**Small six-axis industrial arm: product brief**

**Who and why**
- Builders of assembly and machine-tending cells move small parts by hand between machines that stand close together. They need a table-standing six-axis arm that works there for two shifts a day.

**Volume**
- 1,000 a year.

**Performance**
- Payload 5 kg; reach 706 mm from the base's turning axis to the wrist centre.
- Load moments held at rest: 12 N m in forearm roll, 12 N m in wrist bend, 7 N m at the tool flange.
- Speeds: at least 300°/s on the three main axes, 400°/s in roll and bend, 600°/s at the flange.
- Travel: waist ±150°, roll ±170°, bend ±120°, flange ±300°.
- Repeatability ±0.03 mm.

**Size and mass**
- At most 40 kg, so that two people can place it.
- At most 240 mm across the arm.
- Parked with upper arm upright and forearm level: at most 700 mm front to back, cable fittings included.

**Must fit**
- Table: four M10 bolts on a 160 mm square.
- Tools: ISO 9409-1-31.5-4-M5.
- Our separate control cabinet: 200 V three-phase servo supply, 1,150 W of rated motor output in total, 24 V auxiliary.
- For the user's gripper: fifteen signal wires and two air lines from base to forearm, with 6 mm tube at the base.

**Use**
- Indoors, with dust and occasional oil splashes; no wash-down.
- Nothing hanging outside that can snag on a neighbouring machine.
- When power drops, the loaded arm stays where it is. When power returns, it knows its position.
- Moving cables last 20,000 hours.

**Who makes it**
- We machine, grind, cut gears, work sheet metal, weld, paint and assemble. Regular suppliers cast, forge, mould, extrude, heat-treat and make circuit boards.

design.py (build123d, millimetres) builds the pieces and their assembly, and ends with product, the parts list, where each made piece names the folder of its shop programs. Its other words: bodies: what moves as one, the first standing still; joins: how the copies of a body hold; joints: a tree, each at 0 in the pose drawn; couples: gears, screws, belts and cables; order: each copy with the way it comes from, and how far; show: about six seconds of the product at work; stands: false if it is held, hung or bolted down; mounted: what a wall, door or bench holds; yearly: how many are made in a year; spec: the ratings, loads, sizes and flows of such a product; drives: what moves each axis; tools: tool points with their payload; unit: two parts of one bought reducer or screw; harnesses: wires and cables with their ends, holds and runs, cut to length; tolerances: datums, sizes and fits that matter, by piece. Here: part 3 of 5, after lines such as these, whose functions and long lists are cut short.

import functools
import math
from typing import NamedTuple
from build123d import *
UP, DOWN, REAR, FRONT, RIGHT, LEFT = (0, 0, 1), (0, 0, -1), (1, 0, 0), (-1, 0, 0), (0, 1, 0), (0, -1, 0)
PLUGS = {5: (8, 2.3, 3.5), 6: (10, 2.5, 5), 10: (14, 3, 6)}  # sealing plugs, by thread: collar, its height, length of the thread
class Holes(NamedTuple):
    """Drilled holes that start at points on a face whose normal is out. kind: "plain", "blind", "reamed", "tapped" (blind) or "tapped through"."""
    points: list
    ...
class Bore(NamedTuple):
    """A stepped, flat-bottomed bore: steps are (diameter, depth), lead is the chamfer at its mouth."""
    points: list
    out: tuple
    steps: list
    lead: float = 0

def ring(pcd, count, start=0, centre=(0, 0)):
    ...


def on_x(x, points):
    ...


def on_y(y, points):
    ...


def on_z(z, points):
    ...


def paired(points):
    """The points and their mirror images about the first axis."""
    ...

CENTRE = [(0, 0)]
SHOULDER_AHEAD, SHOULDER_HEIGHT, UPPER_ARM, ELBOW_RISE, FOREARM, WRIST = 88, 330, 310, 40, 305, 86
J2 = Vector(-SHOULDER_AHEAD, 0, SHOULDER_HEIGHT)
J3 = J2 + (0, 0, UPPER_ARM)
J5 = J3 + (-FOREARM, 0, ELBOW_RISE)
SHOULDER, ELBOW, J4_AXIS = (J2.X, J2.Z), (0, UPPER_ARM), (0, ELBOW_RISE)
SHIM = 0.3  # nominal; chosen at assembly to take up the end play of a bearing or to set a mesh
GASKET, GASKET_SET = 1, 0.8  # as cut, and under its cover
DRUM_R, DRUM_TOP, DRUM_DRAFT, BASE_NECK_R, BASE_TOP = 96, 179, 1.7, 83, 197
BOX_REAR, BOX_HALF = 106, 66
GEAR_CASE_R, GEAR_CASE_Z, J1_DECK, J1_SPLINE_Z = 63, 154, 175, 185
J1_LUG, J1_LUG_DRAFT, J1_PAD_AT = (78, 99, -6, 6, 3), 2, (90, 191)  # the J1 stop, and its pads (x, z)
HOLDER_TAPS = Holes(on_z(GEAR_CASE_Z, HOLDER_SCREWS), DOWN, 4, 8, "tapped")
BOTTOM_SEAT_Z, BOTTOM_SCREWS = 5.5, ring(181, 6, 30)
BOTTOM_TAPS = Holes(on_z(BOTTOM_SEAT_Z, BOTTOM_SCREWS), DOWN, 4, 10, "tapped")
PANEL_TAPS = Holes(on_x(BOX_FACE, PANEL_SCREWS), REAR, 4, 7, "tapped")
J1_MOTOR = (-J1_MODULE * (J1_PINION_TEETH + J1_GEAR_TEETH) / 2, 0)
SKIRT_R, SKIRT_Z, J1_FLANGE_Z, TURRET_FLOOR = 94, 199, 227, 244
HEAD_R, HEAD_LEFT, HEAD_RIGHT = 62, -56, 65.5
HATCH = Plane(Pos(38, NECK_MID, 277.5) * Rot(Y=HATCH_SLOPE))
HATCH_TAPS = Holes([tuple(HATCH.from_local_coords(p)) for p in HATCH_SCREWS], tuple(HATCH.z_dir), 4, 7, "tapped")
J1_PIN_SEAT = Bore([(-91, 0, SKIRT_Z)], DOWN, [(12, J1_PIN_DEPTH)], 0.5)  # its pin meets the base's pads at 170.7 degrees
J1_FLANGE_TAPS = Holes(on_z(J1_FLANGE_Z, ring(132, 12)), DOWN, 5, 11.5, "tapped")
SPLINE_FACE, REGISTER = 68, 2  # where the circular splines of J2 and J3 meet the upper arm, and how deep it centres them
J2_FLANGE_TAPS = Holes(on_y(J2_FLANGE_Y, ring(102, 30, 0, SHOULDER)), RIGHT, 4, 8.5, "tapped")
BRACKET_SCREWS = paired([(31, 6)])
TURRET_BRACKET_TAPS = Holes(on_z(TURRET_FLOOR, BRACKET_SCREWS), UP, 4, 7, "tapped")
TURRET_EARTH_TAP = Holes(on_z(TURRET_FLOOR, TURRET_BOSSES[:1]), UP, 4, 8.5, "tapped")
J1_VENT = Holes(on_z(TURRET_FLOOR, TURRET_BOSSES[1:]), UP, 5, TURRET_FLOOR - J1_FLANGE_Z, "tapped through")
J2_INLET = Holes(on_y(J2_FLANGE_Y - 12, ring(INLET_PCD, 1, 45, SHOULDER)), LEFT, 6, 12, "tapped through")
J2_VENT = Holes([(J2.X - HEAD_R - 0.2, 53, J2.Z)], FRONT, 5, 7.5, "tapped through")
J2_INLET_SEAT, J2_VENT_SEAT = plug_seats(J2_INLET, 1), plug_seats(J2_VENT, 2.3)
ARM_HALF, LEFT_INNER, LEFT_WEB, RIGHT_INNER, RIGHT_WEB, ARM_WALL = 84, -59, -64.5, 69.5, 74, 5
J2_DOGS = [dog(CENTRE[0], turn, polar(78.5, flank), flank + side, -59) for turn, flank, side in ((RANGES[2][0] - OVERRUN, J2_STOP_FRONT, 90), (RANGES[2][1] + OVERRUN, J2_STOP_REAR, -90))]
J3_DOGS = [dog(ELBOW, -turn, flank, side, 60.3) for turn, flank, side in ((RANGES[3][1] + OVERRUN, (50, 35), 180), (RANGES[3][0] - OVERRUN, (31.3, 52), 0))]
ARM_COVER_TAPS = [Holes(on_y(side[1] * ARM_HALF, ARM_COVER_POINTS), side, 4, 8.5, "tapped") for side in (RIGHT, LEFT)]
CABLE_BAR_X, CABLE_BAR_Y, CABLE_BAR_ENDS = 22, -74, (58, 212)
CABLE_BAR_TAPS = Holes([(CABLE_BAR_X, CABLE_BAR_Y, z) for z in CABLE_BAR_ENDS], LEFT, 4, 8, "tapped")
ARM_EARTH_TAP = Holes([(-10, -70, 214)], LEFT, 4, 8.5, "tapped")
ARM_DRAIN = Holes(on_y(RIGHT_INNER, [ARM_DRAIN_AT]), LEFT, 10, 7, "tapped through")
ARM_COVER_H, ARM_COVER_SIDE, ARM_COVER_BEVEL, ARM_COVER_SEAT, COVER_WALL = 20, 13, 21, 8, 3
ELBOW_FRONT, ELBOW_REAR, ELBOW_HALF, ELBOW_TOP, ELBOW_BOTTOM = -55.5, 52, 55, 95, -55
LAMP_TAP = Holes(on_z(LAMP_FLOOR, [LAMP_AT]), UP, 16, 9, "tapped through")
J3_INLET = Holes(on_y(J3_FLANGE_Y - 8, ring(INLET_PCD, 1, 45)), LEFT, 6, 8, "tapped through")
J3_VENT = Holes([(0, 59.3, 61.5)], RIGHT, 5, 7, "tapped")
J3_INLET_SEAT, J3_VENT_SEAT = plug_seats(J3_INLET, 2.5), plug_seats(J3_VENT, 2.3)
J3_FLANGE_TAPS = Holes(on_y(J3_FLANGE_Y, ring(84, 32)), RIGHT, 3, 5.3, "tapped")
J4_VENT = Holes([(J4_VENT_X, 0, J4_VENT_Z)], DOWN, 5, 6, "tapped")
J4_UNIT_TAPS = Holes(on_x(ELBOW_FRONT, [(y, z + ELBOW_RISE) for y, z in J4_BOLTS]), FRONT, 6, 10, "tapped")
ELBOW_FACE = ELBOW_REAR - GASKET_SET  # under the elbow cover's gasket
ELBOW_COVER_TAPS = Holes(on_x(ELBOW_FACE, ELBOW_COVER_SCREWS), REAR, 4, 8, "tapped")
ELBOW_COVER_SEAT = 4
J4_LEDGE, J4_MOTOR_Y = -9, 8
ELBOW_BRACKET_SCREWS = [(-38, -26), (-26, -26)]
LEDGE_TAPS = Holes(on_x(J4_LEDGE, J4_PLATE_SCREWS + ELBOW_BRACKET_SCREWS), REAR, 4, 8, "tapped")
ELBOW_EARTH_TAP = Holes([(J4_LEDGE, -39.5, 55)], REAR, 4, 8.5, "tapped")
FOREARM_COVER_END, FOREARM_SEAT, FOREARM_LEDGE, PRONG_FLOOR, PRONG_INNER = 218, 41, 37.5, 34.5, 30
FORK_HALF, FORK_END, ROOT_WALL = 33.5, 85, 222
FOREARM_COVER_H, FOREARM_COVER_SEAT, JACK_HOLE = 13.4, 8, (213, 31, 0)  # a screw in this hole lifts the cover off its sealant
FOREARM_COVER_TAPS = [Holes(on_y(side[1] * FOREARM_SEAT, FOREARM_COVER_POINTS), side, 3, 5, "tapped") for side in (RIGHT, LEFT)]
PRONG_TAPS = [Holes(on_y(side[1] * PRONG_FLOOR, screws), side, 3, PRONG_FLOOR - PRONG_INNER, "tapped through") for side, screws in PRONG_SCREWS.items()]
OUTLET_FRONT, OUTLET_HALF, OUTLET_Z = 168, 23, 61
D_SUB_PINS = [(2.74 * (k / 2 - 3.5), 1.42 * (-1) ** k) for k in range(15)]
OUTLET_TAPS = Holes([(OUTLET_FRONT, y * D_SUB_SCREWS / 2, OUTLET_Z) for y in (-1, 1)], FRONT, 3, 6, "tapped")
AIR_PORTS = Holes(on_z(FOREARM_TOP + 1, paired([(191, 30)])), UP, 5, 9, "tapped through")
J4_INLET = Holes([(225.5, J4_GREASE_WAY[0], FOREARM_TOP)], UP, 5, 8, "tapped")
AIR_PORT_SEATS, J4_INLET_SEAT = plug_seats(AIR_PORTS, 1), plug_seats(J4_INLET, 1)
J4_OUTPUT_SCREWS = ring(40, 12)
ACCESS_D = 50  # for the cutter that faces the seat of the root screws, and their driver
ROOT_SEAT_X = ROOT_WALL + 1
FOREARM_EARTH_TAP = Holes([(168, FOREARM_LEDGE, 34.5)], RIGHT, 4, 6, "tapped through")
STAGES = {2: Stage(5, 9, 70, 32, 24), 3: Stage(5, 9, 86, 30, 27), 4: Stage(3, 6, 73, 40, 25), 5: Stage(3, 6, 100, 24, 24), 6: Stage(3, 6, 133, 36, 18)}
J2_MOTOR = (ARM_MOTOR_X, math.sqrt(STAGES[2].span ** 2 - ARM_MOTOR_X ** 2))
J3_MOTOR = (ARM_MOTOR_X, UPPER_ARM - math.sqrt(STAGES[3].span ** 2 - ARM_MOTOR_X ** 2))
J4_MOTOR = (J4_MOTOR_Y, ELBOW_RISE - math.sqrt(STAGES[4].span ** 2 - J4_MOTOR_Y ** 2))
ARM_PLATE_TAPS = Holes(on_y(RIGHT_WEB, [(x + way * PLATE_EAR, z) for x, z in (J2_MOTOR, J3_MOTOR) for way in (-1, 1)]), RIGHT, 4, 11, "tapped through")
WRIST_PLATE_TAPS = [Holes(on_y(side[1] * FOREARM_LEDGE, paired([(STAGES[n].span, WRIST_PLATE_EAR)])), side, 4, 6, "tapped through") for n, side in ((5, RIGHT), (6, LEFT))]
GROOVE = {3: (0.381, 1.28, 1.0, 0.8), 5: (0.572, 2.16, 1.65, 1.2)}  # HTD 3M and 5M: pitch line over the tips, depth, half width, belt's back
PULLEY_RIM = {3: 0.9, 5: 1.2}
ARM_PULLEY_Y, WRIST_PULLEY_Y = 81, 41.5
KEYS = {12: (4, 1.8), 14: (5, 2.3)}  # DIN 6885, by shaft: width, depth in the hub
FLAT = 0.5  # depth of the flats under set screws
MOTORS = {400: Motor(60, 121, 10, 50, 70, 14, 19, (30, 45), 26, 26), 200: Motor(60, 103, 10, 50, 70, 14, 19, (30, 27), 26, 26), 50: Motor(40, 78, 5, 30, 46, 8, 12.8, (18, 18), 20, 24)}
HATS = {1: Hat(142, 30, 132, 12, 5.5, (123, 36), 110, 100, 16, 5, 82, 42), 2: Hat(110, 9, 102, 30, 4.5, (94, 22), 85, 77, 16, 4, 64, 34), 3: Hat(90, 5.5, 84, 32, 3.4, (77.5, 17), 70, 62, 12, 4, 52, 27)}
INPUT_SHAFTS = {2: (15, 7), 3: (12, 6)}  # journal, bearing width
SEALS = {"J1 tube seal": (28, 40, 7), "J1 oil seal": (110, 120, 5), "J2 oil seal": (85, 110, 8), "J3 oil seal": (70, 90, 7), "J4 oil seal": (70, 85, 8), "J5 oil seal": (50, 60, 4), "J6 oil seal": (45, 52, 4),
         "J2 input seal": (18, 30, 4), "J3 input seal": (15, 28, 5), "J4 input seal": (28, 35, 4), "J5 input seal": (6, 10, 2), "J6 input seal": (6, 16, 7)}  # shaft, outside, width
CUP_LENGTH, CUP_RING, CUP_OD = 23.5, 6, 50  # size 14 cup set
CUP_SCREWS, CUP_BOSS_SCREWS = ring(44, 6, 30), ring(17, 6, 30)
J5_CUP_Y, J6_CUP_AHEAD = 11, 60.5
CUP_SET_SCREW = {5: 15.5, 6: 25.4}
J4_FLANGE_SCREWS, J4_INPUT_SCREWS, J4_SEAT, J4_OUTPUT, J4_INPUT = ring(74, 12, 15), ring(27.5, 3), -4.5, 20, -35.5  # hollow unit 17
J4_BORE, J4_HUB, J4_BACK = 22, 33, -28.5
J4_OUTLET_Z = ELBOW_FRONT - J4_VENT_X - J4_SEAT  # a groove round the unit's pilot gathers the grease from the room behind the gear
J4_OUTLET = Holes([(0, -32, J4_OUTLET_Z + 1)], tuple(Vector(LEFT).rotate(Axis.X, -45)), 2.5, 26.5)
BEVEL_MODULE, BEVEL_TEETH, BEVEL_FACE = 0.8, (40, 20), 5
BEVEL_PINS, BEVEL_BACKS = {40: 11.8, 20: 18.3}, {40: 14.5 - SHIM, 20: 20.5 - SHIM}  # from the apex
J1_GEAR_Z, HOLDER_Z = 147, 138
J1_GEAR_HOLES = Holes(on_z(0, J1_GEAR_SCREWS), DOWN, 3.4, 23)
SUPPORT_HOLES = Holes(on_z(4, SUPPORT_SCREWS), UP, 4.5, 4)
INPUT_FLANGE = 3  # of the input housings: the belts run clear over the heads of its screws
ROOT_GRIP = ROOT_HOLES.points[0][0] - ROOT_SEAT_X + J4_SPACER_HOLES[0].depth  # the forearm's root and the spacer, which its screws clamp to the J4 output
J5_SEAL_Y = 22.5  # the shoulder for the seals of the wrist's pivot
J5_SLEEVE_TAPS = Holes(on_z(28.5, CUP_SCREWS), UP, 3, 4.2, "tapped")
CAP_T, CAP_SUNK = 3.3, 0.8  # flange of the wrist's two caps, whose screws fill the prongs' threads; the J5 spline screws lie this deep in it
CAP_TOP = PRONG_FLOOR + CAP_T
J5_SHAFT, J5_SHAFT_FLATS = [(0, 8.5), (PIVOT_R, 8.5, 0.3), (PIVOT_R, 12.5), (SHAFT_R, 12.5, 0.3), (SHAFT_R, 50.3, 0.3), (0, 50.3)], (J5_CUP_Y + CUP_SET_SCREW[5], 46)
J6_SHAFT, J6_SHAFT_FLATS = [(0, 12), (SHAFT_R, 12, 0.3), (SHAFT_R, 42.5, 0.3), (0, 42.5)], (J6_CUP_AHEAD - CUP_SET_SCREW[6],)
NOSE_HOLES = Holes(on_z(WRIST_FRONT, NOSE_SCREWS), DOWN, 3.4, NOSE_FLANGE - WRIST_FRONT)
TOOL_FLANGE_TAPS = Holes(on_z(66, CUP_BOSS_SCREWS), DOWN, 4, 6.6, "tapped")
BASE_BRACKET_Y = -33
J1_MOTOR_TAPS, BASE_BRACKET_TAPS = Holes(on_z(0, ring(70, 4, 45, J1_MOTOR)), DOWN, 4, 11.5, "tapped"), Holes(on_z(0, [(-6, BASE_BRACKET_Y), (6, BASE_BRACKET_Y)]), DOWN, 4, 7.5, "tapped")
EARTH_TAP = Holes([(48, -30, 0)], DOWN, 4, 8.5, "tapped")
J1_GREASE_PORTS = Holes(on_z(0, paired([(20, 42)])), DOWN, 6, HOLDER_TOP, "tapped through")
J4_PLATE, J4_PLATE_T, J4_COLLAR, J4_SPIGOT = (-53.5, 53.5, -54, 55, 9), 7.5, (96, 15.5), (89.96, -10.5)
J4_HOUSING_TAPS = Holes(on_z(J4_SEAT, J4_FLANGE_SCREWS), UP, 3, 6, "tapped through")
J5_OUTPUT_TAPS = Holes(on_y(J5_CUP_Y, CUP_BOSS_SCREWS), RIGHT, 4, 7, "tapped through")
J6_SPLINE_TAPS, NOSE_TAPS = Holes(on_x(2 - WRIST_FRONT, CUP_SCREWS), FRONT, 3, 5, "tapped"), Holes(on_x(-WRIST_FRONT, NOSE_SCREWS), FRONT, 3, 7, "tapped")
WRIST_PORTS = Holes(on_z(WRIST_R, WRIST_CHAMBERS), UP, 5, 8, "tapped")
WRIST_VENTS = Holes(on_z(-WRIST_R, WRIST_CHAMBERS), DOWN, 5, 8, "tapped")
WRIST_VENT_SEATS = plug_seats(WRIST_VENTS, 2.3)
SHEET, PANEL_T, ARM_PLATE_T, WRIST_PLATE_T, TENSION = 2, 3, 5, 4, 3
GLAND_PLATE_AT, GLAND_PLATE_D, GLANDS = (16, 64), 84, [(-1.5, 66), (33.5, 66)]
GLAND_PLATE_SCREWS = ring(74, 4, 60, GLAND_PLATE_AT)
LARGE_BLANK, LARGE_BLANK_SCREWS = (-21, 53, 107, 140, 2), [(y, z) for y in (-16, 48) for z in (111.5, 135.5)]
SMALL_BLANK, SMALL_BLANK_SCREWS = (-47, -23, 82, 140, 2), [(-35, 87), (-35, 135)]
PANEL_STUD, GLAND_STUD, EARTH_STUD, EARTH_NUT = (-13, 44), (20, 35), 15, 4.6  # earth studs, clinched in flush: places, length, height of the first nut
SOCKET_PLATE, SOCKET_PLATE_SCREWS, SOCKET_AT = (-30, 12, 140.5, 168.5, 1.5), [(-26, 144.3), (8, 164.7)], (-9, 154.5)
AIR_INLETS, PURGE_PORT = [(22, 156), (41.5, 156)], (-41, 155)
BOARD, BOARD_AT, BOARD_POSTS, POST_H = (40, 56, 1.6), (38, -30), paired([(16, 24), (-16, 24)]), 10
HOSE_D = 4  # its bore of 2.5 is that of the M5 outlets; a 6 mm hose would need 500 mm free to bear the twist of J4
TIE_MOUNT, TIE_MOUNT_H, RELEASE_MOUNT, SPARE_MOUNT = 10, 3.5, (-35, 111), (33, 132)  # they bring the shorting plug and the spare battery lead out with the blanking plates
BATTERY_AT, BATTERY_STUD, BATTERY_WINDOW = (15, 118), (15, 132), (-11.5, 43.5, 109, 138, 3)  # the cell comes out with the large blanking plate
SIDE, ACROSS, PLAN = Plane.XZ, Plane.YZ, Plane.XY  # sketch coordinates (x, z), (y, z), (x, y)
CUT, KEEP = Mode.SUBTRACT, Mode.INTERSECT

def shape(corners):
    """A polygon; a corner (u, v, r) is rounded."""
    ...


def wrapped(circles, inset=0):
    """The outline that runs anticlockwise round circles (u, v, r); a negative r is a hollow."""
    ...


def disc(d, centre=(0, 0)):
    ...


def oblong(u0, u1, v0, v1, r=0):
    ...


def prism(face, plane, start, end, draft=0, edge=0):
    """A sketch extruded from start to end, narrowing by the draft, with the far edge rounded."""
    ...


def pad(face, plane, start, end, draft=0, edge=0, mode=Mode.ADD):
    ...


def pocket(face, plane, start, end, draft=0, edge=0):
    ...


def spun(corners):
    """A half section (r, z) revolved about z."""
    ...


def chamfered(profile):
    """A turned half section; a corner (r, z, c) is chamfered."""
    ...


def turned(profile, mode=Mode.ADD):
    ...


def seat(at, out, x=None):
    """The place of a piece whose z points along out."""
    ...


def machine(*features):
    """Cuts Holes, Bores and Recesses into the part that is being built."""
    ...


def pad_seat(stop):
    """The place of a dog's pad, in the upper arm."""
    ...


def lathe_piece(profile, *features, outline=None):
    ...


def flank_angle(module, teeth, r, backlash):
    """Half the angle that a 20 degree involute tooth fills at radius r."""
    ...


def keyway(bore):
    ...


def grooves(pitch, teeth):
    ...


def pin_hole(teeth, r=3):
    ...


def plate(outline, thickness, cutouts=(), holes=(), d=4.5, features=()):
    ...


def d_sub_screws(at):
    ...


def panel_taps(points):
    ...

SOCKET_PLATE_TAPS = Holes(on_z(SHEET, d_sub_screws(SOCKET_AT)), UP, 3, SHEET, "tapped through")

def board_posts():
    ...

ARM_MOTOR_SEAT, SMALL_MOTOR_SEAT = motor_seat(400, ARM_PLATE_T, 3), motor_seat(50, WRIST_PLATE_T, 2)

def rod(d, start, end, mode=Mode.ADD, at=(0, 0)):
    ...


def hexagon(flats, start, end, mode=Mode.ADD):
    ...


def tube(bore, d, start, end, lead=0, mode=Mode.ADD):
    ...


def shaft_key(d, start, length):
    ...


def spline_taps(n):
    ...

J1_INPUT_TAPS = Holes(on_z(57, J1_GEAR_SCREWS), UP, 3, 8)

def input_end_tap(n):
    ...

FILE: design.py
def make_shaft_wave_generator(n):
    hat, (d, width) = HATS[n], INPUT_SHAFTS[n]
    cam, face, pulley = hat.bore / 2 - 1.3, hat.length, hat.length + ARM_PULLEY_Y - SPLINE_FACE
    with BuildPart() as generator:
        turned([(0, -width), (d / 2, -width, 0.5), (d / 2, 0), (d / 2 + 1.5, 0), (d / 2 + 1.5, face - 12), (cam, face - 12, 1), (cam, face - 3), (d / 2 + 1.5, face - 3), (d / 2 + 1.5, face + 9 - width, 0.5), (0, face + 9 - width)])
        rod(d, face, face + 8.8)
        rod(12, face, pulley + 12)
        shaft_key(12, pulley + 1, 10) if d > 12 else pocket(oblong(5, 7, -6, 6), PLAN, pulley, pulley + 12)
        machine(input_end_tap(n))
    return generator.part


J4_OUTPUT_TAPS, J4_INPUT_TAPS = Holes(on_z(J4_OUTPUT, J4_OUTPUT_SCREWS), UP, 3, 6), Holes(on_z(J4_INPUT, J4_INPUT_SCREWS), DOWN, 3, 5)


def input_seal_seat(z, out):
    _, d, width = SEALS["J4 input seal"]
    return Bore([(0, 0, z)], out, [(d, width)])


J4_SEAL_SEATS = {"housing": input_seal_seat(J4_BACK, DOWN), "output": input_seal_seat(J4_OUTPUT, UP)}


def make_j4_reducer_housing():
    """Grease comes in through the output bearing, passes the teeth and the wave generator, and leaves by the outlet behind them."""
    groove = [(32, J4_OUTLET_Z - 1.8), (31, J4_OUTLET_Z - 1.8), (31, J4_OUTLET_Z + 1.8), (32, J4_OUTLET_Z + 1.8)]
    section = [(14.4, J4_BACK), (32, J4_BACK, 0.8), *groove, (32, 0), (42, 0), (42, 7), (32, 7), (32, J4_OUTPUT - 1, 0.8), (27.4, J4_OUTPUT - 1), (27.4, 2), (14.4, 2)]
    return lathe_piece(section, Holes(on_z(7, J4_FLANGE_SCREWS), UP, 3.5, 7), J4_OUTLET, J4_SEAL_SEATS["housing"])


def make_j4_reducer_output():
    return lathe_piece([(14.4, 2.3), (27, 2.3), (27, J4_OUTPUT, 0.3), (14.4, J4_OUTPUT)], J4_OUTPUT_TAPS, J4_SEAL_SEATS["output"])


def make_j4_reducer_input():
    return lathe_piece([(J4_BORE / 2, J4_INPUT), (J4_HUB / 2, J4_INPUT, 0.3), (J4_HUB / 2, -28.9), (14, -28.9), (14, J4_OUTPUT + 1, 0.5), (J4_BORE / 2, J4_OUTPUT + 1)], J4_INPUT_TAPS)


def make_cup_circular_spline():
    low = CUP_LENGTH - CUP_RING
    return lathe_piece([(17.85, low), (CUP_OD / 2, low, 0.3), (CUP_OD / 2, CUP_LENGTH, 0.3), (17.85, CUP_LENGTH)], Holes(on_z(CUP_LENGTH, CUP_SCREWS), UP, 3.5, CUP_RING))


def make_cup_flexspline():
    """Its boss is ordered with a 9 mm bore."""
    rim = CUP_LENGTH - 0.3
    return lathe_piece([(4.5, 0), (11.5, 0), (11.5, 0.5), (17.65, 0.5, 1.5), (17.65, rim), (17.05, rim), (17.05, 1.1, 1.2), (11.5, 1.1), (11.5, 3), (4.5, 3)], Holes(on_z(3, CUP_BOSS_SCREWS), UP, 4.5, 3))


def cup_hub_tap(n):
    return Holes([(7.3, 0, CUP_SET_SCREW[n])], REAR, 3, 5)


def make_cup_wave_generator(n):
    """The hub points into the cup at J5, and out of it at J6."""
    with BuildPart() as generator:
        tube(6, 33.8, CUP_LENGTH - CUP_RING + 0.3, CUP_LENGTH - 0.3, 0.5)
        tube(6, 14.6, CUP_SET_SCREW[n] - 2.3, CUP_SET_SCREW[n] + 2.3)
        tube(6, 8, CUP_LENGTH - 1, CUP_LENGTH + (0.5 if n == 5 else 4.5))
        machine(cup_hub_tap(n))
    return generator.part


def pulley_width(stage):
    return stage.width + 1.1 + 2 * PULLEY_RIM[stage.pitch]


def pulley_tap(n, teeth, bore):
    r = teeth * STAGES[n].pitch / (2 * math.pi)
    return Holes([(r, 0, pulley_width(STAGES[n]) / 2)], REAR, 3, r - bore / 2 + 0.6)


def make_pulley(n, teeth, bore):
    """The motor's pulley guides the belt between two flanges; the driven one is open on the outside, so that the belt slides on."""
    stage, driven = STAGES[n], bore in (6, 12)
    pitch_d, rim, width = teeth * stage.pitch / math.pi, PULLEY_RIM[stage.pitch], pulley_width(stage)
    with BuildPart() as pulley:
        with BuildSketch(Plane.XY.offset(rim)):
            Circle(pitch_d / 2 - GROOVE[stage.pitch][0])
            add(grooves(stage.pitch, teeth), mode=CUT)
        extrude(amount=width - 2 * rim)
        rod(round(pitch_d - 8 if driven else pitch_d + 3), width - rim, width)
        if not (driven and n == 5):  # the J5 cap's seal takes that room
            rod(round(pitch_d + 3), 0, rim)
            if driven:  # a nose that bears on the bearing's inner ring
                rod(18 if n == 2 else bore * 1.3, -1.5 if bore == 6 else -4, 0)
        rod(bore, -5, width, CUT)
        if (n, bore) == (3, 12):  # a bore with a flat
            pad(oblong(5, 7, -5, 5), PLAN, 0.2, width)
        elif bore in KEYS:
            pocket(keyway(bore), PLAN, -5, width)
        else:
            machine(pulley_tap(n, teeth, bore))
    return pulley.part


def belt_point(stage, s, h):
    """The point s along the loop, clockwise from the top of the driven pulley, and h outside the pitch line."""
    (r1, r2), span = stage.radii, stage.span
    lean = math.asin((r1 - r2) / span)
    run, wrap = span * math.cos(lean), r2 * (math.pi - 2 * lean)
    if s < run:
        centre, r, angle, along = 0, r1, math.pi / 2 - lean, s
    elif s < run + wrap:
        centre, r, angle, along = span, r2, math.pi / 2 - lean - (s - run) / r2, 0
    elif s < 2 * run + wrap:
        centre, r, angle, along = span, r2, lean - math.pi / 2, s - run - wrap
    else:
        centre, r, angle, along = 0, r1, lean - math.pi / 2 - (s - 2 * run - wrap) / r1, 0
    return Vector(centre, 0) + Vector(r + h, -along).rotate(Axis.Z, math.degrees(angle))


def pulley_phases(stage):
    """The angles at which the driven and the driving pulley take the belt's teeth."""
    (r1, r2), span = stage.radii, stage.span
    run = math.sqrt(span ** 2 - (r1 - r2) ** 2)
    teeth = belt_point(stage, (stage.belt_teeth - 0.5) * stage.pitch, 0), belt_point(stage, (math.ceil(run / stage.pitch) + 0.5) * stage.pitch, 0) - Vector(span, 0)
    return [math.degrees(math.atan2(p.Y, p.X)) for p in teeth]


def make_belt(n):
    stage = STAGES[n]
    (over, depth, half, back), (r1, r2) = GROOVE[stage.pitch], stage.radii
    tooth = [(-0.9 * half, 0), (-0.55 * half, 0.8 * depth), (0.55 * half, 0.8 * depth), (0.9 * half, 0)]
    inside = Wire.make_polygon([belt_point(stage, (k + 0.5) * stage.pitch + s, -over - h) for k in range(stage.belt_teeth) for s, h in tooth])
    with BuildPart() as belt:
        pad(Face(wrapped([(0, 0, r1 + back), (stage.span, 0, r2 + back)]).outer_wire(), [inside]), PLAN, -stage.width / 2, stage.width / 2)
    return belt.part


def make_bevel_gear(teeth, mate, hub):
    """Straight teeth on cones whose apex is the origin."""
    cone, r, back = math.atan2(teeth, mate), BEVEL_MODULE * teeth / 2, BEVEL_MODULE * mate / 2
    virtual, toe = r / math.cos(cone), 1 - BEVEL_FACE / math.hypot(r, back)
    heel = lambda h: (r + h * math.cos(cone), back - h * math.sin(cone))
    heights = [BEVEL_MODULE * f for f in (-1.5, -0.5, 0, 0.5, 1)]
    flank = [(heel(h)[0], (virtual + h) * flank_angle(BEVEL_MODULE, 2 * virtual / BEVEL_MODULE, virtual + h, 0.06), heel(h)[1]) for h in heights]
    outline = [Vector(p) for p in paired(flank)]
    tooth = Solid.make_loft([Wire.make_polygon([p * f for p in outline]) for f in (1, toe)], ruled=True)
    root_r, root_z = heel(-1.25 * BEVEL_MODULE)
    with BuildPart() as gear:
        turned([(3, root_z * (toe - 0.01)), (root_r * (toe - 0.01), root_z * (toe - 0.01)), (root_r * 1.02, root_z * 1.02), (root_r * 1.02, root_z * 1.02 + 0.3), (hub / 2, root_z * 1.02 + 0.3), (hub / 2, BEVEL_BACKS[teeth], 0.3), (3, BEVEL_BACKS[teeth])])
        with PolarLocations(0, teeth):
            add(tooth)
        machine(pin_hole(teeth, hub / 2))
    return gear.part


def make_cable_gland():
    with BuildPart() as gland:
        add(spun([(8, -8), (12.5, -8), (12.5, 0), (16.4, 0), (16.4, 7), (13, 7), (13, 16), (16.4, 16), (16.4, 39, 8), (8, 39)]))
        hexagon(29.5, -9, 40, KEEP)
    return gland.part


def make_lock_nut(d, flats, height):
    with BuildPart() as nut:
        hexagon(flats, 0, height)
        rod(d, 0, height, CUT)
    return nut.part


def make_nyloc_nut():
    with BuildPart() as nut:
        add(make_lock_nut(4, 7, 3.2))
        turned([(2, 3.2), (3.3, 3.2), (2.8, 5), (2, 5)])
    return nut.part


def make_flange_nut():
    with BuildPart() as nut:
        add(make_lock_nut(4, 7, EARTH_NUT))
        turned([(2, 0), (5, 0), (5, 0.8), (3.4, 1.6), (2, 1.6)])
    return nut.part


def make_bulkhead_union():
    with BuildPart() as union:
        turned([(1.5, -1), (HOSE_D / 2, -1), (HOSE_D / 2, -13), (5.5, -13), (5.5, -11.5), (4.5, -11.5), (4.5, -10), (7, -10), (7, 13, 0.5), (4.5, 13), (4.5, 15), (6, 15), (6, 17), (3, 17), (3, 3), (1.5, 3)])
        add(make_lock_nut(13, 17, 4))
    return union.part


PURGE_PORT_H, PURGE_THREAD, PURGE_PLUG_H = 15, (9.73, 0.907), 7  # pipe thread Rc1/8


def make_purge_port():
    with BuildPart() as port:
        hexagon(17, 0, PURGE_PORT_H)
        rod(14, -10, 0)
        rod(PURGE_THREAD[0], PURGE_PORT_H - PURGE_PLUG_H - 2, PURGE_PORT_H, CUT)
        rod(6, -10, PURGE_PORT_H, CUT)
    return port.part


ELBOW_FITTING_KNEE, ELBOW_FITTING_LEG = 9, 14


def make_elbow_fitting():
    """45 degrees; the leg leans toward +x."""
    leg = Pos(0, 0, ELBOW_FITTING_KNEE) * Rot(0, 45, 0)
    with BuildPart() as fitting:
        rod(5, -4, 0)
        hexagon(8, 0, 4)
        pad(disc(9), PLAN, 4, ELBOW_FITTING_KNEE + 3, edge=2)
        add(spun(chamfered([(0, -2), (5.2, -2, 2), (5.2, ELBOW_FITTING_LEG, 0.5), (0, ELBOW_FITTING_LEG)])).moved(leg))
        add(prism(disc(HOSE_D), PLAN, 0, ELBOW_FITTING_LEG).moved(leg), mode=CUT)
        rod(2.5, -4, ELBOW_FITTING_KNEE + 1, CUT)
    return fitting.part


def make_d_sub():
    with BuildPart() as socket:
        add(plate(oblong(-19.6, 19.6, -6.25, 6.25, 1), 1, holes=d_sub_screws((0, 0)), d=3.1))
        pad(shape([(-13, 4.2, 2), (-11.5, -4.2, 2), (11.5, -4.2, 2), (13, 4.2, 2)]), PLAN, -6, 7)
        machine(Holes(on_z(7, D_SUB_PINS), UP, 1.1, 4))
    return socket.part


def make_jack_post(length):
    with BuildPart() as post:
        add(make_lock_nut(2.4, 4.7, 5))
        rod(3, -length, 1)
    return post.part


def make_lamp():
    with BuildPart() as lamp:
        add(spun([(0, -14), (8, -14), (8, 0), (11.5, 0), (11.5, 11, 10.5), (0, 11)]))
        pocket(oblong(-3.75, 3.75, -2.95, 2.95), PLAN, -14, -8.8)  # socket JST XH 2
    return lamp.part


def make_hole_plug():
    r = ACCESS_D / 2
    return lathe_piece([(0, 0), (r - 1.5, 0), (r - 1.5, -6), (r - 0.4, -6), (r + 0.7, -4.3), (r, -4.3), (r, 0), (r + 2, 0), (r + 2, 1, 0.5), (0, 1)])


def make_battery():
    return lathe_piece([(0, -25), (7.25, -25, 0.5), (7.25, 25, 0.5), (0, 25)])


def make_tie_mount():
    half = TIE_MOUNT / 2
    with BuildPart() as mount:
        pad(oblong(-half, half, -half, half, 1), PLAN, 0, 1)
        pad(oblong(-3.5, 3.5, -1.5, 1.5), PLAN, 1, TIE_MOUNT_H)
        pocket(oblong(-2, 2, -half, half), PLAN, 1, TIE_MOUNT_H - 1)
    return mount.part


PARKING_CAP_H = 9


def make_parking_cap():  # takes a JST SM 2 plug
    half = TIE_MOUNT / 2
    with BuildPart() as cap:
        pad(oblong(-half, half, -half, half, 1), PLAN, 0, PARKING_CAP_H)
        pocket(oblong(-4, 4, -3.5, 3.5), PLAN, 1, PARKING_CAP_H)
    return cap.part


def make_battery_clip():
    with BuildPart() as clip:
        pad(disc(16.9, (0, 8.45)), ACROSS, -5, 5)
        pad(oblong(-5, 5, 0, 19), PLAN, 0, 2.4)
        pocket(disc(14.5, (0, 8.45)), ACROSS, -5, 5)
        rod(4.3, 0, 3, CUT, (0, 14))
    return clip.part


# ================================================================ where each copy stands, what it moves with, and when it goes in
PLACES, BODIES, JOINS = {}, {"base": []}, []
WORLD, ARM, ELBOW_FRAME, WRIST_FRAME = Location(), Pos(J2), Pos(J3), Pos(J5)
SCREWS = {"Cap screw": "ISO4762", "Button screw": "ISO7380", "Set screw": "ISO4026"}
LOCKED = ", thread lock"


def fit(piece, body, *places):
    """Adds copies of a piece to a body, and gives their names."""
    piece += LOCKED * piece.startswith(tuple(SCREWS))
    known = PLACES.setdefault(piece, [])
    names = [f"{piece}-{len(known) + k + 1}" for k in range(len(places))]
    known += places
    BODIES.setdefault(body, []).extend(names)
    return names


def point(frame, at=(0, 0, 0)):
    return [round(v, 3) for v in (frame * Pos(*at)).position]


def way(frame, along=UP):
    return [round(v, 5) for v in (frame * Pos(*along)).position - frame.position]


def put(copies, source=None, travel=40):
    return {"put": copies, "from": list(source), "travel": travel} if source else {"put": copies}

def group(name, steps, source, travel):
    return [{"group": name, "steps": steps}, put(["@" + name], source, travel)]


def screw_in(piece, body, frame, holes, grip, sunk=0):
    """The step that puts a screw into each of the holes, with grip under its head; sunk: how deep they lie in a housing."""
    places = [frame * seat(Vector(p) + Vector(holes.out) * grip, holes.out) for p in holes.points]
    return put(fit(piece, body, *places), way(frame, holes.out), max(grip, 0) + min(holes.depth, 20) + 1 + sunk)


def pressed(copies, *seats):
    JOINS.extend([copy, other, "press"] for copy, other in zip(copies, seats))
    return copies


def glued(piece, body, casting, place):
    copy, = fit(piece, body, place)
    JOINS.append([copy, casting, "glue"])
    return put([copy], way(place), 10)


def plug_in(body, frame, ports, seats=None):
    return screw_in(f"Port plug M{ports.d}", body, frame, ports._replace(depth=PLUGS[ports.d][2] + 3), -seats.steps[0][1] if seats else 0)


RING_T = 0.8  # of a ring terminal


def earth_screw(body, frame, tap):
    return screw_in("Earth screw", body, frame, tap, RING_T)


def bearing(code, place, outer, inner):
    """outer, inner: the body of each ring and, unless it slides in its seat, the copy that it is pressed to."""
    return [copy for part, (body, *seats) in (("outer", outer), ("inner", inner)) for copy in pressed(fit(f"Bearing {code} {part} ring", body, place), *seats)]


def set_screw(body, frame, z, shaft):
    return put(fit("Set screw M3x3", body, frame * seat((shaft / 2 - FLAT + 3, 0, z), REAR)), way(frame, REAR), 20)


def belt_frame(link, driven, driver, out):
    """On the driven pulley's inner face, with x toward the motor."""
    return link * seat(driven, out, tuple(Vector(driver) - Vector(driven)))


WATTS = {1: 400, 2: 400, 3: 200, 4: 50, 5: 50, 6: 50}
MOTOR_ON = {1: "base", 2: "upper arm", 3: "upper arm", 4: "elbow", 5: "forearm", 6: "forearm"}
J4_PULLEY_X = J4_LEDGE - 1
MOTOR_AT = {1: seat((*J1_MOTOR, HOLDER_Z), UP, RIGHT),
            2: ARM * seat(*on_y(RIGHT_WEB, [J2_MOTOR]), RIGHT), 3: ARM * seat(*on_y(RIGHT_WEB, [J3_MOTOR]), RIGHT),
            4: ELBOW_FRAME * seat((J4_LEDGE + WRIST_PLATE_T, *J4_MOTOR), FRONT, LEFT),
            5: WRIST_FRAME * seat((STAGES[5].span, FOREARM_LEDGE, 0), RIGHT), 6: WRIST_FRAME * seat((STAGES[6].span, -FOREARM_LEDGE, 0), LEFT)}
MOTOR_TURN = {1: 0, 2: 0, 3: 0, 4: 180, 5: 270, 6: 90}  # which side the sockets lie on
BELT_AT = {2: belt_frame(ARM, *on_y(ARM_PULLEY_Y, [*CENTRE, J2_MOTOR]), RIGHT), 3: belt_frame(ARM, *on_y(ARM_PULLEY_Y, [ELBOW, J3_MOTOR]), RIGHT),
           4: belt_frame(ELBOW_FRAME, *on_x(J4_PULLEY_X, [J4_AXIS, J4_MOTOR]), FRONT),
           5: WRIST_FRAME * seat((0, WRIST_PULLEY_Y, 0), RIGHT), 6: WRIST_FRAME * seat((0, -WRIST_PULLEY_Y, 0), LEFT)}
DRIVEN_AT = {n: BELT_AT[n] * Rot(Z=pulley_phases(stage)[0]) for n, stage in STAGES.items()}
DRIVER_AT = {n: BELT_AT[n] * Pos(X=stage.span) * Rot(Z=pulley_phases(stage)[1]) for n, stage in STAGES.items()}
MOTOR_COPIES = {}


def motor(n, rotor_place):
    name = f"Motor {WATTS[n]} W"
    fixed = [fit(f"{name} {part}", MOTOR_ON[n], MOTOR_AT[n] * Rot(Z=MOTOR_TURN[n]))[0] for part in ("stator", "brake", "encoder")]
    MOTOR_COPIES[n] = fixed + fit(f"{name} rotor", f"J{n} rotor", rotor_place)
    return MOTOR_COPIES[n]


def end_screw(piece, washer, body, place):
    return [put(fit(washer, body, place), way(place), 20), put(fit(piece, body, place * Pos(Z=1)), way(place), 35)]


def belt_drive(n, plate_name, link, taps):
    """Motor, plate and pulley are built aside and go in together. The belt is hooked over the motor's pulley and slid onto the open one; then the plate is drawn along its slots until it is taut."""
    body, rotor, frame, pulley, size = MOTOR_ON[n], f"J{n} rotor", MOTOR_AT[n], DRIVER_AT[n], MOTORS[WATTS[n]]
    large, out = size.shaft in KEYS, way(MOTOR_AT[n])
    thickness, motor_taps = (ARM_PLATE_T, ARM_MOTOR_SEAT[1]) if large else (WRIST_PLATE_T, SMALL_MOTOR_SEAT[1])
    flange_holes = Holes([(x, y, 0) for x, y, _ in motor_taps.points], DOWN, 4, thickness + 1)
    unit = [
        put(motor(n, pulley * Pos(Z=-(pulley.position - frame.position).length))),
        put(fit(plate_name, body, frame), out, 25),
        screw_in("Cap screw M4x16" if large else "Cap screw M4x10", body, frame, flange_holes, size.flange),
        put(fit(f"J{n} motor pulley", rotor, pulley), out, 20),
        *(end_screw("Cap screw M4x18", "Spring washer M4", rotor, pulley * Pos(Z=pulley_width(STAGES[n]))) if large else [set_screw(rotor, pulley, pulley_width(STAGES[n]) / 2, size.shaft)]),
    ]
    belt = [put(fit(f"J{n} belt", body, BELT_AT[n] * Pos(Z=pulley_width(STAGES[n]) / 2)), out, 15)]
    steps = group("J4 motor unit", unit + belt, REAR, 140) if n == 4 else group(f"J{n} motor unit", unit, out, 140) + belt  # the J4 motor covers its pulley, so it brings the belt along
    return steps + [screw_in("Washer M4", body, link, taps, thickness, (ELBOW_REAR - J4_LEDGE) * (n == 4)), screw_in("Cap screw M4x16" if large else "Cap screw M4x10", body, link, taps, thickness + 0.8)]


def hat_reducer(n, frame, flexspline_body, spline_body):
    return put(fit(f"J{n} flexspline", flexspline_body, frame) + fit(f"J{n} circular spline", spline_body, frame), way(frame), 50)


def j1_steps():
    """Wave generator and gear each get their bearing on the bench, standing on the anvil of the press."""
    unit, holder = seat((0, 0, J1_FLANGE_Z), DOWN), Pos(Z=HOLDER_Z)
    gear, pinion = Pos(Z=J1_GEAR_Z), Pos(*J1_MOTOR, HOLDER_Z) * Rot(Z=180)
    return [
        put(fit("Base", "base", WORLD)),
        *(glued("J1 stop pad", "base", "Base-1", seat((J1_PAD_AT[0], y, DRUM_TOP - 1), out, UP) * Rot(Y=J1_LUG_DRAFT) * Pos(X=J1_PAD_AT[1] - DRUM_TOP + 1)) for y, out in zip(J1_LUG[2:], (LEFT, RIGHT))),
        *group("turret unit", [
            put(fit("Turret", "turret", WORLD)),
            put(pressed(fit("J1 tube seal", "turret", unit * Pos(Z=-15)), "Turret-1"), DOWN, 50),
            put(pressed(fit("J1 stop pin", "turret", seat(J1_PIN_SEAT.points[0], DOWN)), "Turret-1"), DOWN),
            hat_reducer(1, unit, "turret", "base"),
            put(pressed(fit("J1 oil seal", "turret", unit * seat((0, 0, HATS[1].body[1]), DOWN)), "J1 flexspline-1"), DOWN),
            put(fit("J1 shim", "turret", unit * Pos(Z=-7 - SHIM)), DOWN, 60),
            *group("J1 wave generator unit", [
                put(fit("J1 wave generator", "J1 input", unit)),
                put(bearing("6809", unit * Pos(Z=-7), ("turret", "Turret-1"), ("J1 input", "J1 wave generator-1")), UP, 15),
            ], DOWN, 60),
            screw_in("Cap screw M5x40", "turret", WORLD, J1_FLANGE_TAPS, HATS[1].flange),
        ], UP, 60),
        screw_in("Cap screw M5x20", "base", unit, spline_taps(1), J1_SPLINE_Z - J1_DECK),
        *group("J1 gear unit", [
            put(fit("J1 gear", "J1 input", gear)),
            put(bearing("6809", gear, ("base",), ("J1 input", "J1 gear-1")), DOWN, 15),
        ], DOWN, 180),
        screw_in("Cap screw M3x30", "J1 input", unit, J1_INPUT_TAPS, J1_GEAR_HOLES.depth),
        *group("bearing holder unit", [
            put(fit("J1 bearing holder", "base", holder)),
            put(pressed(fit("J1 cable tube", "base", holder), "J1 bearing holder-1"), DOWN, 110),
            put(fit("Base cable bracket", "base", holder * seat((0, BASE_BRACKET_Y, 0), DOWN, RIGHT)), DOWN),
            screw_in("Cap screw M4x8", "base", holder, BASE_BRACKET_TAPS, SHEET),
            earth_screw("base", holder, EARTH_TAP),
            plug_in("base", holder, J1_GREASE_PORTS),
        ], DOWN, 250),
        screw_in("Cap screw M4x10", "base", WORLD, HOLDER_TAPS, 4),
        *group("J1 motor unit", [
            put(motor(1, pinion)),
            put(fit("J1 pinion", "J1 rotor", pinion * Pos(Z=7)), UP),
            *end_screw("Cap screw M4x18", "Spring washer M4", "J1 rotor", pinion * Pos(Z=19.5)),
        ], DOWN, 175),
        screw_in("Cap screw M4x20", "base", holder, J1_MOTOR_TAPS, MOTORS[400].flange),
        put(fit("Turret cable bracket", "turret", Pos(BRACKET_SCREWS[0][0], 0, TURRET_FLOOR)), HATCH.z_dir, 60),
        screw_in("Cap screw M4x8", "turret", WORLD, TURRET_BRACKET_TAPS, SHEET),
        earth_screw("turret", WORLD, TURRET_EARTH_TAP),
        plug_in("turret", WORLD, J1_VENT),
        plug_in("turret", WORLD, J2_INLET, J2_INLET_SEAT),
        plug_in("turret", WORLD, J2_VENT, J2_VENT_SEAT),
    ]


def hub_steps(n, body, casting, link, centre, taps, screw):
    """What goes into the turret or the elbow before the upper arm straddles it."""
    x, z = centre
    return [
        hat_reducer(n, link * seat((x, SPLINE_FACE - HATS[n].length, z), RIGHT), body, "upper arm"),
        screw_in(screw, body, link, taps, HATS[n].flange),
        put(pressed(fit(f"J{n} oil seal", body, link * seat((x, HEAD_RIGHT, z), LEFT)), casting), RIGHT),
        put(bearing("6810", link * seat((x, HEAD_LEFT, z), RIGHT), (body, casting), ("upper arm", f"Support housing-{n - 1}")), LEFT),
    ]


def cheek_steps(n, body, casting, height, code):
    """What goes through the upper arm's two cheeks at J2 or J3. The right cheek centres both the spline and the input housing."""
    hat, shaft, width = HATS[n], (f"J{n} input", f"J{n} wave generator-1"), INPUT_SHAFTS[n][1]
    support, housing = ARM * seat((0, LEFT_WEB, height), LEFT), ARM * seat((0, RIGHT_WEB, height), RIGHT)
    spline = Holes(on_z(SPLINE_FACE - RIGHT_WEB, ring(hat.spline_pcd, hat.taps)), UP, 4, 9)
    inner_bearing = ARM * seat((0, SPLINE_FACE - hat.length - width, height), RIGHT)
    generator = [put(fit(f"J{n} wave generator", shaft[0], DRIVEN_AT[n] * Pos(Z=SPLINE_FACE - hat.length - ARM_PULLEY_Y))), put(bearing(code, inner_bearing, (body, casting), shaft), LEFT, 15)]
    return [
        put(fit(f"J{n} shim", body, inner_bearing * Pos(Z=-SHIM)), RIGHT, 70),
        *group(f"J{n} input unit", [
            put(fit(f"J{n} input housing", "upper arm", housing)),
            put(bearing(code, housing * Pos(Z=3 - width), ("upper arm", f"J{n} input housing-1"), shaft), LEFT),
            put(pressed(fit(f"J{n} input seal", "upper arm", housing * seat((0, 0, 3 - width), DOWN)), f"J{n} input housing-1"), LEFT),
            *group(f"J{n} wave generator unit", generator, LEFT, 50),
        ], RIGHT, 70),
        screw_in("Cap screw M4x12", "upper arm", housing, spline._replace(points=spline.points[1::2]), RIGHT_WEB - SPLINE_FACE),
        screw_in("Cap screw M4x16", "upper arm", housing, spline._replace(points=spline.points[::2]), RIGHT_WEB - SPLINE_FACE + INPUT_FLANGE),
        put(fit("Support housing", "upper arm", support), LEFT),
        screw_in("Cap screw M4x10", "upper arm", support, SUPPORT_HOLES._replace(depth=10), 0),
        put(fit(f"J{n} pulley", shaft[0], DRIVEN_AT[n]), RIGHT),
        *end_screw("Cap screw M5x20", "Spring washer M5", shaft[0], DRIVEN_AT[n] * Pos(Z=pulley_width(STAGES[n]))),
    ]


SIDE_STEP = REGISTER + 0.5  # the fork passes this far to the side, and is then drawn onto the circular spline


def arm_steps():
    return [
        *hub_steps(2, "turret", "Turret-1", WORLD, SHOULDER, J2_FLANGE_TAPS, "Cap screw M4x16"),
        {"group": "upper arm unit", "steps": [
            put(fit("Upper arm", "upper arm", ARM)),
            *(glued("Arm stop pad", "upper arm", "Upper arm-1", ARM * pad_seat(stop)) for stop in J2_DOGS + J3_DOGS),
            plug_in("upper arm", ARM, ARM_DRAIN),
        ]},
        {"put": ["@upper arm unit"], "path": [[0, SIDE_STEP, 0], [0, 0, 140]]},
        *cheek_steps(2, "turret", "Turret-1", 0, "6902"),
        {"group": "elbow unit", "steps": [
            put(fit("Elbow housing", "elbow", ELBOW_FRAME)),
            *hub_steps(3, "elbow", "Elbow housing-1", ELBOW_FRAME, *CENTRE, J3_FLANGE_TAPS, "Cap screw M3x10"),
            screw_in("Lamp", "elbow", ELBOW_FRAME, LAMP_TAP._replace(depth=20), 0),
            plug_in("elbow", ELBOW_FRAME, J3_INLET, J3_INLET_SEAT),
            plug_in("elbow", ELBOW_FRAME, J3_VENT, J3_VENT_SEAT),
            plug_in("elbow", ELBOW_FRAME, J4_VENT),
        ]},
        {"put": ["@elbow unit"], "path": [[0, -SIDE_STEP, 0], [130, 0, 0]]},
        *cheek_steps(3, "elbow", "Elbow housing-1", UPPER_ARM, "6901"),
        *belt_drive(2, "Arm motor plate", ARM, ARM_PLATE_TAPS._replace(points=ARM_PLATE_TAPS.points[:2])),
        *belt_drive(3, "Arm motor plate", ARM, ARM_PLATE_TAPS._replace(points=ARM_PLATE_TAPS.points[2:])),
        put(fit("Arm cable bar", "upper arm", ARM * seat((CABLE_BAR_X, CABLE_BAR_Y, 0), LEFT)), LEFT),
        screw_in("Button screw M4x8", "upper arm", ARM, CABLE_BAR_TAPS, SHEET),
        earth_screw("upper arm", ARM, ARM_EARTH_TAP),
    ]


def j4_steps():
    housing = ELBOW_FRAME * seat((ELBOW_FRONT, *J4_AXIS), FRONT, LEFT)
    unit = housing * Pos(Z=J4_SEAT)
    output, shaft = unit * Pos(Z=J4_OUTPUT), DRIVEN_AT[4] * Pos(Z=J4_PULLEY_X - ELBOW_FRONT + J4_SEAT)
    pulley = shaft * seat((0, 0, J4_INPUT), DOWN)
    seals = [fit("J4 input seal", body, unit * seat(bore.points[0], bore.out) * Rot(X=180))[0] for body, bore in zip(("elbow", "forearm"), J4_SEAL_SEATS.values())]
    return [
        *group("J4 unit", [
            put(fit("J4 housing", "elbow", housing)),
            put(fit("J4 reducer housing", "elbow", unit) + fit("J4 reducer output", "forearm", unit) + fit("J4 reducer input", "J4 input", shaft) + pressed(seals, "J4 reducer housing-1", "J4 reducer output-1"), FRONT, 60),
            screw_in("Cap screw M3x12", "elbow", housing, J4_HOUSING_TAPS, 7),
            put(pressed(fit("J4 oil seal", "elbow", housing * seat((0, 0, J4_COLLAR[1]), DOWN)), "J4 housing-1"), FRONT),
            put(fit("J4 pulley", "J4 input", pulley), REAR),
        ], FRONT, 60),
        screw_in("Cap screw M6x16", "elbow", ELBOW_FRAME, J4_UNIT_TAPS, J4_PLATE_T),
        *belt_drive(4, "J4 motor plate", ELBOW_FRAME, LEDGE_TAPS._replace(points=LEDGE_TAPS.points[:2])),
        put(fit("J4 pulley washer", "J4 input", pulley * Pos(Z=5)), REAR),
        screw_in("Cap screw M3x10", "J4 input", shaft, J4_INPUT_TAPS, 6),
        earth_screw("elbow", ELBOW_FRAME, ELBOW_EARTH_TAP),
        put(fit("Elbow cable bracket", "elbow", ELBOW_FRAME * seat((J4_LEDGE, ELBOW_BRACKET_SCREWS[0][0] + 6, ELBOW_BRACKET_SCREWS[0][1]), REAR, DOWN)), REAR, 70),
        screw_in("Cap screw M4x8", "elbow", ELBOW_FRAME, LEDGE_TAPS._replace(points=LEDGE_TAPS.points[2:]), SHEET),
        put(fit("J4 spacer", "forearm", output), FRONT),
        put(pressed(fit("J4 cable tube", "forearm", output), "J4 spacer-1"), FRONT, 80),
        put(fit("Forearm", "forearm", WRIST_FRAME), FRONT),
        screw_in("Cap screw M3x16", "forearm", unit, J4_OUTPUT_TAPS, ROOT_GRIP),
    ]


AIR_FITTINGS = [WRIST_FRAME * seat((x, y, z - AIR_PORTS.depth), DOWN, LEFT if y > 0 else RIGHT) for x, y, z in AIR_PORTS.points]


def pinned_bevel(piece, shaft, body, frame, teeth, hub):
    pin = fit(f"Spring pin 2x{hub}", body, frame * seat((-hub / 2, 0, BEVEL_PINS[teeth]), REAR))
    return [put(fit(shaft, body, frame)), put(fit(piece, body, frame), way(frame, DOWN), 15), put(pressed(pin, f"{shaft}-1"), way(frame, REAR), 25),
            put(fit("Bevel shim", body, frame * Pos(Z=BEVEL_BACKS[teeth])), way(frame))]


def wrist_steps():
    ahead, right, left = (WRIST_FRAME * seat((0, 0, 0), *axes) for axes in ((FRONT, LEFT), (RIGHT,), (LEFT,)))
    j5_shaft, cross = (DRIVEN_AT[n] * Pos(Z=-WRIST_PULLEY_Y) for n in (5, 6))
    j6_shaft = ahead * Rot(Z=(180 - pulley_phases(STAGES[6])[0] * BEVEL_TEETH[0]) / BEVEL_TEETH[1])
    j5_cup, j6_cup = Pos(Z=J5_CUP_Y), seat((0, 0, J6_CUP_AHEAD), DOWN)
    housing, j5_input, j6_input, j6_cross = ("wrist", "Wrist housing-1"), ("J5 input", "J5 input shaft-1"), ("J6 input", "J6 input shaft-1"), ("J6 cross shaft", "J6 cross shaft-1")
    support = ("forearm", "J6 input support-1")
    return [
        *group("wrist unit", [
            put(fit("Wrist housing", "wrist", WRIST_FRAME)),
            *group("J6 input unit", [
                *pinned_bevel("Bevel pinion", "J6 input shaft", "J6 input", j6_shaft, BEVEL_TEETH[1], 12),
                *(put(bearing("626", ahead * Pos(Z=z), housing, j6_input), FRONT) for z in (20.5, 26.5)),
                put(fit("J6 bearing retainer", "wrist", j6_shaft), FRONT),
                put(fit("J6 wave generator", "J6 input", j6_shaft * j6_cup), FRONT),
                set_screw("J6 input", j6_shaft, J6_SHAFT_FLATS[0], 6),
            ], FRONT, 40),
            put(fit("J6 circular spline", "wrist", ahead * j6_cup), FRONT),
            screw_in("Cap screw M3x10", "wrist", WRIST_FRAME, J6_SPLINE_TAPS, CUP_RING),
            put(fit("J6 sleeve", "wrist", ahead), FRONT),
            *group("nose unit", [
                put(fit("Wrist nose", "wrist", ahead)),
                put(fit("J6 shim", "wrist", ahead * Pos(Z=71)), REAR),
                put(bearing("4005", ahead * Pos(Z=66), ("wrist", "Wrist nose-1"), ("flange", "Tool flange-1")), REAR),
                put(fit("Flange shim", "flange", ahead * Pos(Z=71)), FRONT),
                put(pressed(fit("J6 oil seal", "wrist", ahead * seat((0, 0, 76.5), DOWN)), "Wrist nose-1"), FRONT),
                put(fit("Tool flange", "flange", ahead), FRONT),
                put(fit("J6 output hub", "flange", ahead), REAR),
                put(fit("J6 flexspline", "flange", ahead * j6_cup), REAR),
                screw_in("Cap screw M4x14", "flange", ahead, TOOL_FLANGE_TAPS, 8.5),
            ], FRONT, 40),
            screw_in("Cap screw M3x12", "wrist", WRIST_FRAME, NOSE_TAPS, NOSE_HOLES.depth),
            put(bearing("6809", right * Pos(Z=14.5), housing, ("forearm",)), RIGHT),
            put(bearing("6809", left * Pos(Z=14.5), housing, ("forearm",)), LEFT),
            *(put(pressed(fit("J5 oil seal", "wrist", side * seat((0, 0, J5_SEAL_Y + SEALS["J5 oil seal"][2]), DOWN)), "Wrist housing-1"), way(side)) for side in (right, left)),
            put(fit("J5 shim", "wrist", right * Pos(Z=8.5 - SHIM)), RIGHT),
            put(bearing("684", right * Pos(Z=8.5), housing, ("J5 input",)), RIGHT),
            screw_in("Grease plug", "wrist", WRIST_FRAME, WRIST_PORTS, 0),
            plug_in("wrist", WRIST_FRAME, WRIST_VENTS, WRIST_VENT_SEATS),
        ], FRONT, 80),
        *(put(fit("Pivot shim", "forearm", side * Pos(Z=21.5)), way(side)) for side in (right, left)),
        put(fit("J5 sleeve", "forearm", right), RIGHT),
        put(fit("J5 flexspline", "wrist", right * j5_cup), RIGHT),
        screw_in("Cap screw M4x10", "wrist", WRIST_FRAME, J5_OUTPUT_TAPS, 3),
        put(fit("J5 circular spline", "forearm", right * j5_cup), RIGHT),
        *group("J5 input unit", [
            put(fit("J5 cap", "forearm", right)),
            put(bearing("686", right * Pos(Z=35), ("forearm", "J5 cap-1"), j5_input), LEFT),
            put(fit("J5 input shaft", "J5 input", j5_shaft), LEFT),
            put(fit("J5 wave generator", "J5 input", j5_shaft * j5_cup), LEFT),
            set_screw("J5 input", j5_shaft, J5_SHAFT_FLATS[0], 6),
        ], RIGHT, 40),
        screw_in("Cap screw M3x12", "forearm", right, J5_SLEEVE_TAPS, CAP_TOP - CAP_SUNK - J5_SLEEVE_TAPS.points[0][2]),
        put(pressed(fit("J5 input seal", "forearm", right * seat((0, 0, 42), DOWN)), "J5 cap-1"), RIGHT),
        *group("J6 cross shaft unit", [
            put(fit("J6 input support", "forearm", left)),
            put(pressed(fit("J6 input seal", "forearm", left * seat((0, 0, 28), DOWN)), support[1]), RIGHT),
            *group("bevel gear unit", [
                *pinned_bevel("Bevel gear", "J6 cross shaft", "J6 cross shaft", cross, BEVEL_TEETH[0], 12),
                put(bearing("626", left * Pos(Z=14.5), support, j6_cross), LEFT),
            ], RIGHT, 40),
            put(bearing("626", left * Pos(Z=34), support, j6_cross), LEFT),
        ], LEFT, 40),
        *(screw_in("Cap screw M3x8", "forearm", WRIST_FRAME, taps, CAP_TOP - PRONG_FLOOR) for taps in PRONG_TAPS),
        *(step for n, body, taps in zip((5, 6), ("J5 input", "J6 cross shaft"), WRIST_PLATE_TAPS) for step in (
            put(fit(f"J{n} pulley", body, DRIVEN_AT[n]), taps.out),
            set_screw(body, DRIVEN_AT[n], pulley_width(STAGES[n]) / 2, 6),
            *belt_drive(n, "Wrist motor plate", WRIST_FRAME, taps))),
    ]


def forearm_fitting_steps():
    JOINS.extend([copy, "Forearm-1", "snap"] for copy in ("Cable bush-1", "Access plug-1"))
    return [
        put(fit("Cable bush", "forearm", WRIST_FRAME * seat((ROOT_SEAT_X, 0, 0), REAR)), FRONT, 150),
        put(fit("Access plug", "forearm", WRIST_FRAME * seat((FORK_END + 1, 0, 0), FRONT)), FRONT, 130),
        put(fit("Air elbow", "forearm", *AIR_FITTINGS), DOWN, 10),
        plug_in("forearm", WRIST_FRAME, AIR_PORTS, AIR_PORT_SEATS),
        screw_in("Grease plug", "forearm", WRIST_FRAME, J4_INLET, -J4_INLET_SEAT.steps[0][1]),
        earth_screw("forearm", WRIST_FRAME, FOREARM_EARTH_TAP),
    ]


PANEL_FRAME = seat((BOX_REAR, 0, 0), REAR)


def earth_stud(sheet, outside, at, thickness):
    """A stud in a plate, with a nut that bites into the bare land, and a lock nut over the bond's ring terminal."""
    stud = outside * seat((*at, 0), DOWN)
    return [put(pressed(fit("Earth stud", "base", stud), sheet), REAR, 20), put(fit("Earth nut", "base", stud * Pos(Z=thickness)), FRONT, 20),
            put(fit("Lock nut M4", "base", stud * Pos(Z=thickness + EARTH_NUT + RING_T)), FRONT, 20)]


def base_fitting_steps():
    bottom, face = Pos(Z=BOTTOM_SEAT_Z - SHEET), PANEL_FRAME * Pos(Z=PANEL_T)
    posts = Holes(on_z(BOTTOM_SEAT_Z + POST_H, board_posts()), UP, 3, 5)
    clip = face * seat((*BATTERY_AT, 0), DOWN, FRONT)
    JOINS.append(["Battery-1", "Battery clip-1", "clamp"])
    return [
        *group("bottom cover unit", [
            put(fit("Bottom cover", "base", bottom)),
            put(fit("Board standoff", "base", *(Pos(*at, BOTTOM_SEAT_Z) for at in board_posts())), UP),
            screw_in("Button screw M3x6", "base", WORLD, Holes(on_z(BOTTOM_SEAT_Z, board_posts()), DOWN, 3, 5), SHEET),
            put(fit("Battery board", "base", Pos(*BOARD_AT, BOTTOM_SEAT_Z + POST_H)), UP),
            screw_in("Button screw M3x6", "base", WORLD, posts, BOARD[2]),
        ], DOWN, 40),
        screw_in("Button screw M4x10", "base", WORLD, BOTTOM_TAPS, SHEET),
        put(fit("Connector gasket", "base", PANEL_FRAME * Pos(Z=-GASKET_SET)), REAR),
        *group("connector plate unit", [
            put(fit("Connector plate", "base", PANEL_FRAME)),
            *earth_stud("Connector plate-1", face, PANEL_STUD, PANEL_T),
            *(put(fit(piece, "base", face), REAR) for piece in ("Gland plate", "Socket plate")),
            screw_in("Button screw M4x8", "base", PANEL_FRAME, panel_taps(GLAND_PLATE_SCREWS + SOCKET_PLATE_SCREWS), SHEET),
            *earth_stud("Gland plate-1", face * Pos(Z=SHEET), GLAND_STUD, SHEET),
            put(fit("Cable gland", "base", *(face * Pos(*at, SHEET) for at in GLANDS)), REAR),
            put(fit("Gland nut", "base", *(face * Pos(*at, -4) for at in GLANDS)), FRONT),
            put(fit("Air union", "base", *(face * Pos(*at) for at in AIR_INLETS)) + fit("Purge port", "base", face * Pos(*PURGE_PORT)), REAR),
            put(fit("Union nut", "base", *(PANEL_FRAME * Pos(*at, -4) for at in (*AIR_INLETS, PURGE_PORT))), FRONT),
            put(fit("Purge plug", "base", face * Pos(*PURGE_PORT, PURGE_PORT_H + 0.5)), REAR),
            put(fit("User socket", "base", face * Pos(*SOCKET_AT, SHEET)), REAR),
            screw_in("Jack post short", "base", face, SOCKET_PLATE_TAPS, 1),
        ], REAR, 40),
        screw_in("Button screw M4x10", "base", WORLD, PANEL_TAPS, GASKET_SET + PANEL_T),
        *group("release hatch unit", [
            put(fit("Small blanking plate", "base", face)),
            glued("Tie mount", "base", "Small blanking plate-1", face * seat((*RELEASE_MOUNT, 0), DOWN)),
        ], REAR, 40),
        *group("battery unit", [
            put(fit("Large blanking plate", "base", face)),
            put(pressed(fit("Battery stud", "base", face * seat((*BATTERY_STUD, SHEET), DOWN)), "Large blanking plate-1"), REAR, 15),
            glued("Parking cap", "base", "Large blanking plate-1", face * seat((*SPARE_MOUNT, 0), DOWN)),
            put(fit("Battery clip", "base", clip), FRONT, 15),
            put(fit("Battery", "base", clip * seat((0, 0, 8.45), FRONT)), RIGHT),
            put(fit("Lock nut M4", "base", face * seat((*BATTERY_STUD, -2.4), DOWN)), FRONT, 15),
        ], REAR, 40),
        screw_in("Button screw M4x8", "base", PANEL_FRAME, panel_taps(LARGE_BLANK_SCREWS + SMALL_BLANK_SCREWS), SHEET),
    ]

def cover_steps():  # the forearm covers, the bottom cover, the small plates on the connector plate, reducer flanges and input housings are bedded in liquid gasket, which isn't drawn
    steps = [put(fit("User socket", "forearm", WRIST_FRAME * seat((OUTLET_FRONT, 0, OUTLET_Z), FRONT, LEFT)), FRONT),
             screw_in("Jack post long", "forearm", WRIST_FRAME, OUTLET_TAPS, 1)]
    for piece, taps, x in zip(("Right arm cover", "Left arm cover"), ARM_COVER_TAPS, (FRONT, REAR)):
        y = taps.out[1] * (ARM_HALF + GASKET_SET)
        steps += [put(fit("Arm gasket", "upper arm", ARM * seat((0, ARM_HALF + GASKET if y > 0 else -ARM_HALF, 0), LEFT)), taps.out),
                  put(fit(piece, "upper arm", ARM * seat((0, y, 0), taps.out, x)), taps.out),
                  screw_in("Button screw M4x16", "upper arm", ARM, taps, GASKET_SET + ARM_COVER_SEAT)]
    for taps in FOREARM_COVER_TAPS:
        steps += [put(fit("Forearm cover", "forearm", WRIST_FRAME * seat(Vector(taps.out) * FOREARM_SEAT, taps.out)), taps.out),
                  screw_in("Button screw M3x12", "forearm", WRIST_FRAME, taps, FOREARM_COVER_SEAT)]
    return steps + [
        put(fit("Elbow gasket", "elbow", ELBOW_FRAME * seat((ELBOW_FACE, 0, 0), REAR)), REAR),
        put(fit("Elbow cover", "elbow", ELBOW_FRAME * Pos(X=ELBOW_REAR)), REAR),
        screw_in("Button screw M4x10", "elbow", ELBOW_FRAME, ELBOW_COVER_TAPS, GASKET_SET + ELBOW_COVER_SEAT),
        put(fit("Turret gasket", "turret", HATCH.location), HATCH.z_dir),
        put(fit("Turret cover", "turret", HATCH.location * Pos(Z=GASKET_SET)), HATCH.z_dir),
        screw_in("Button screw M4x8", "turret", WORLD, HATCH_TAPS, GASKET_SET + SHEET),
    ]


ORDER = j1_steps() + arm_steps() + j4_steps() + forearm_fitting_steps() + wrist_steps() + base_fitting_steps() + cover_steps()
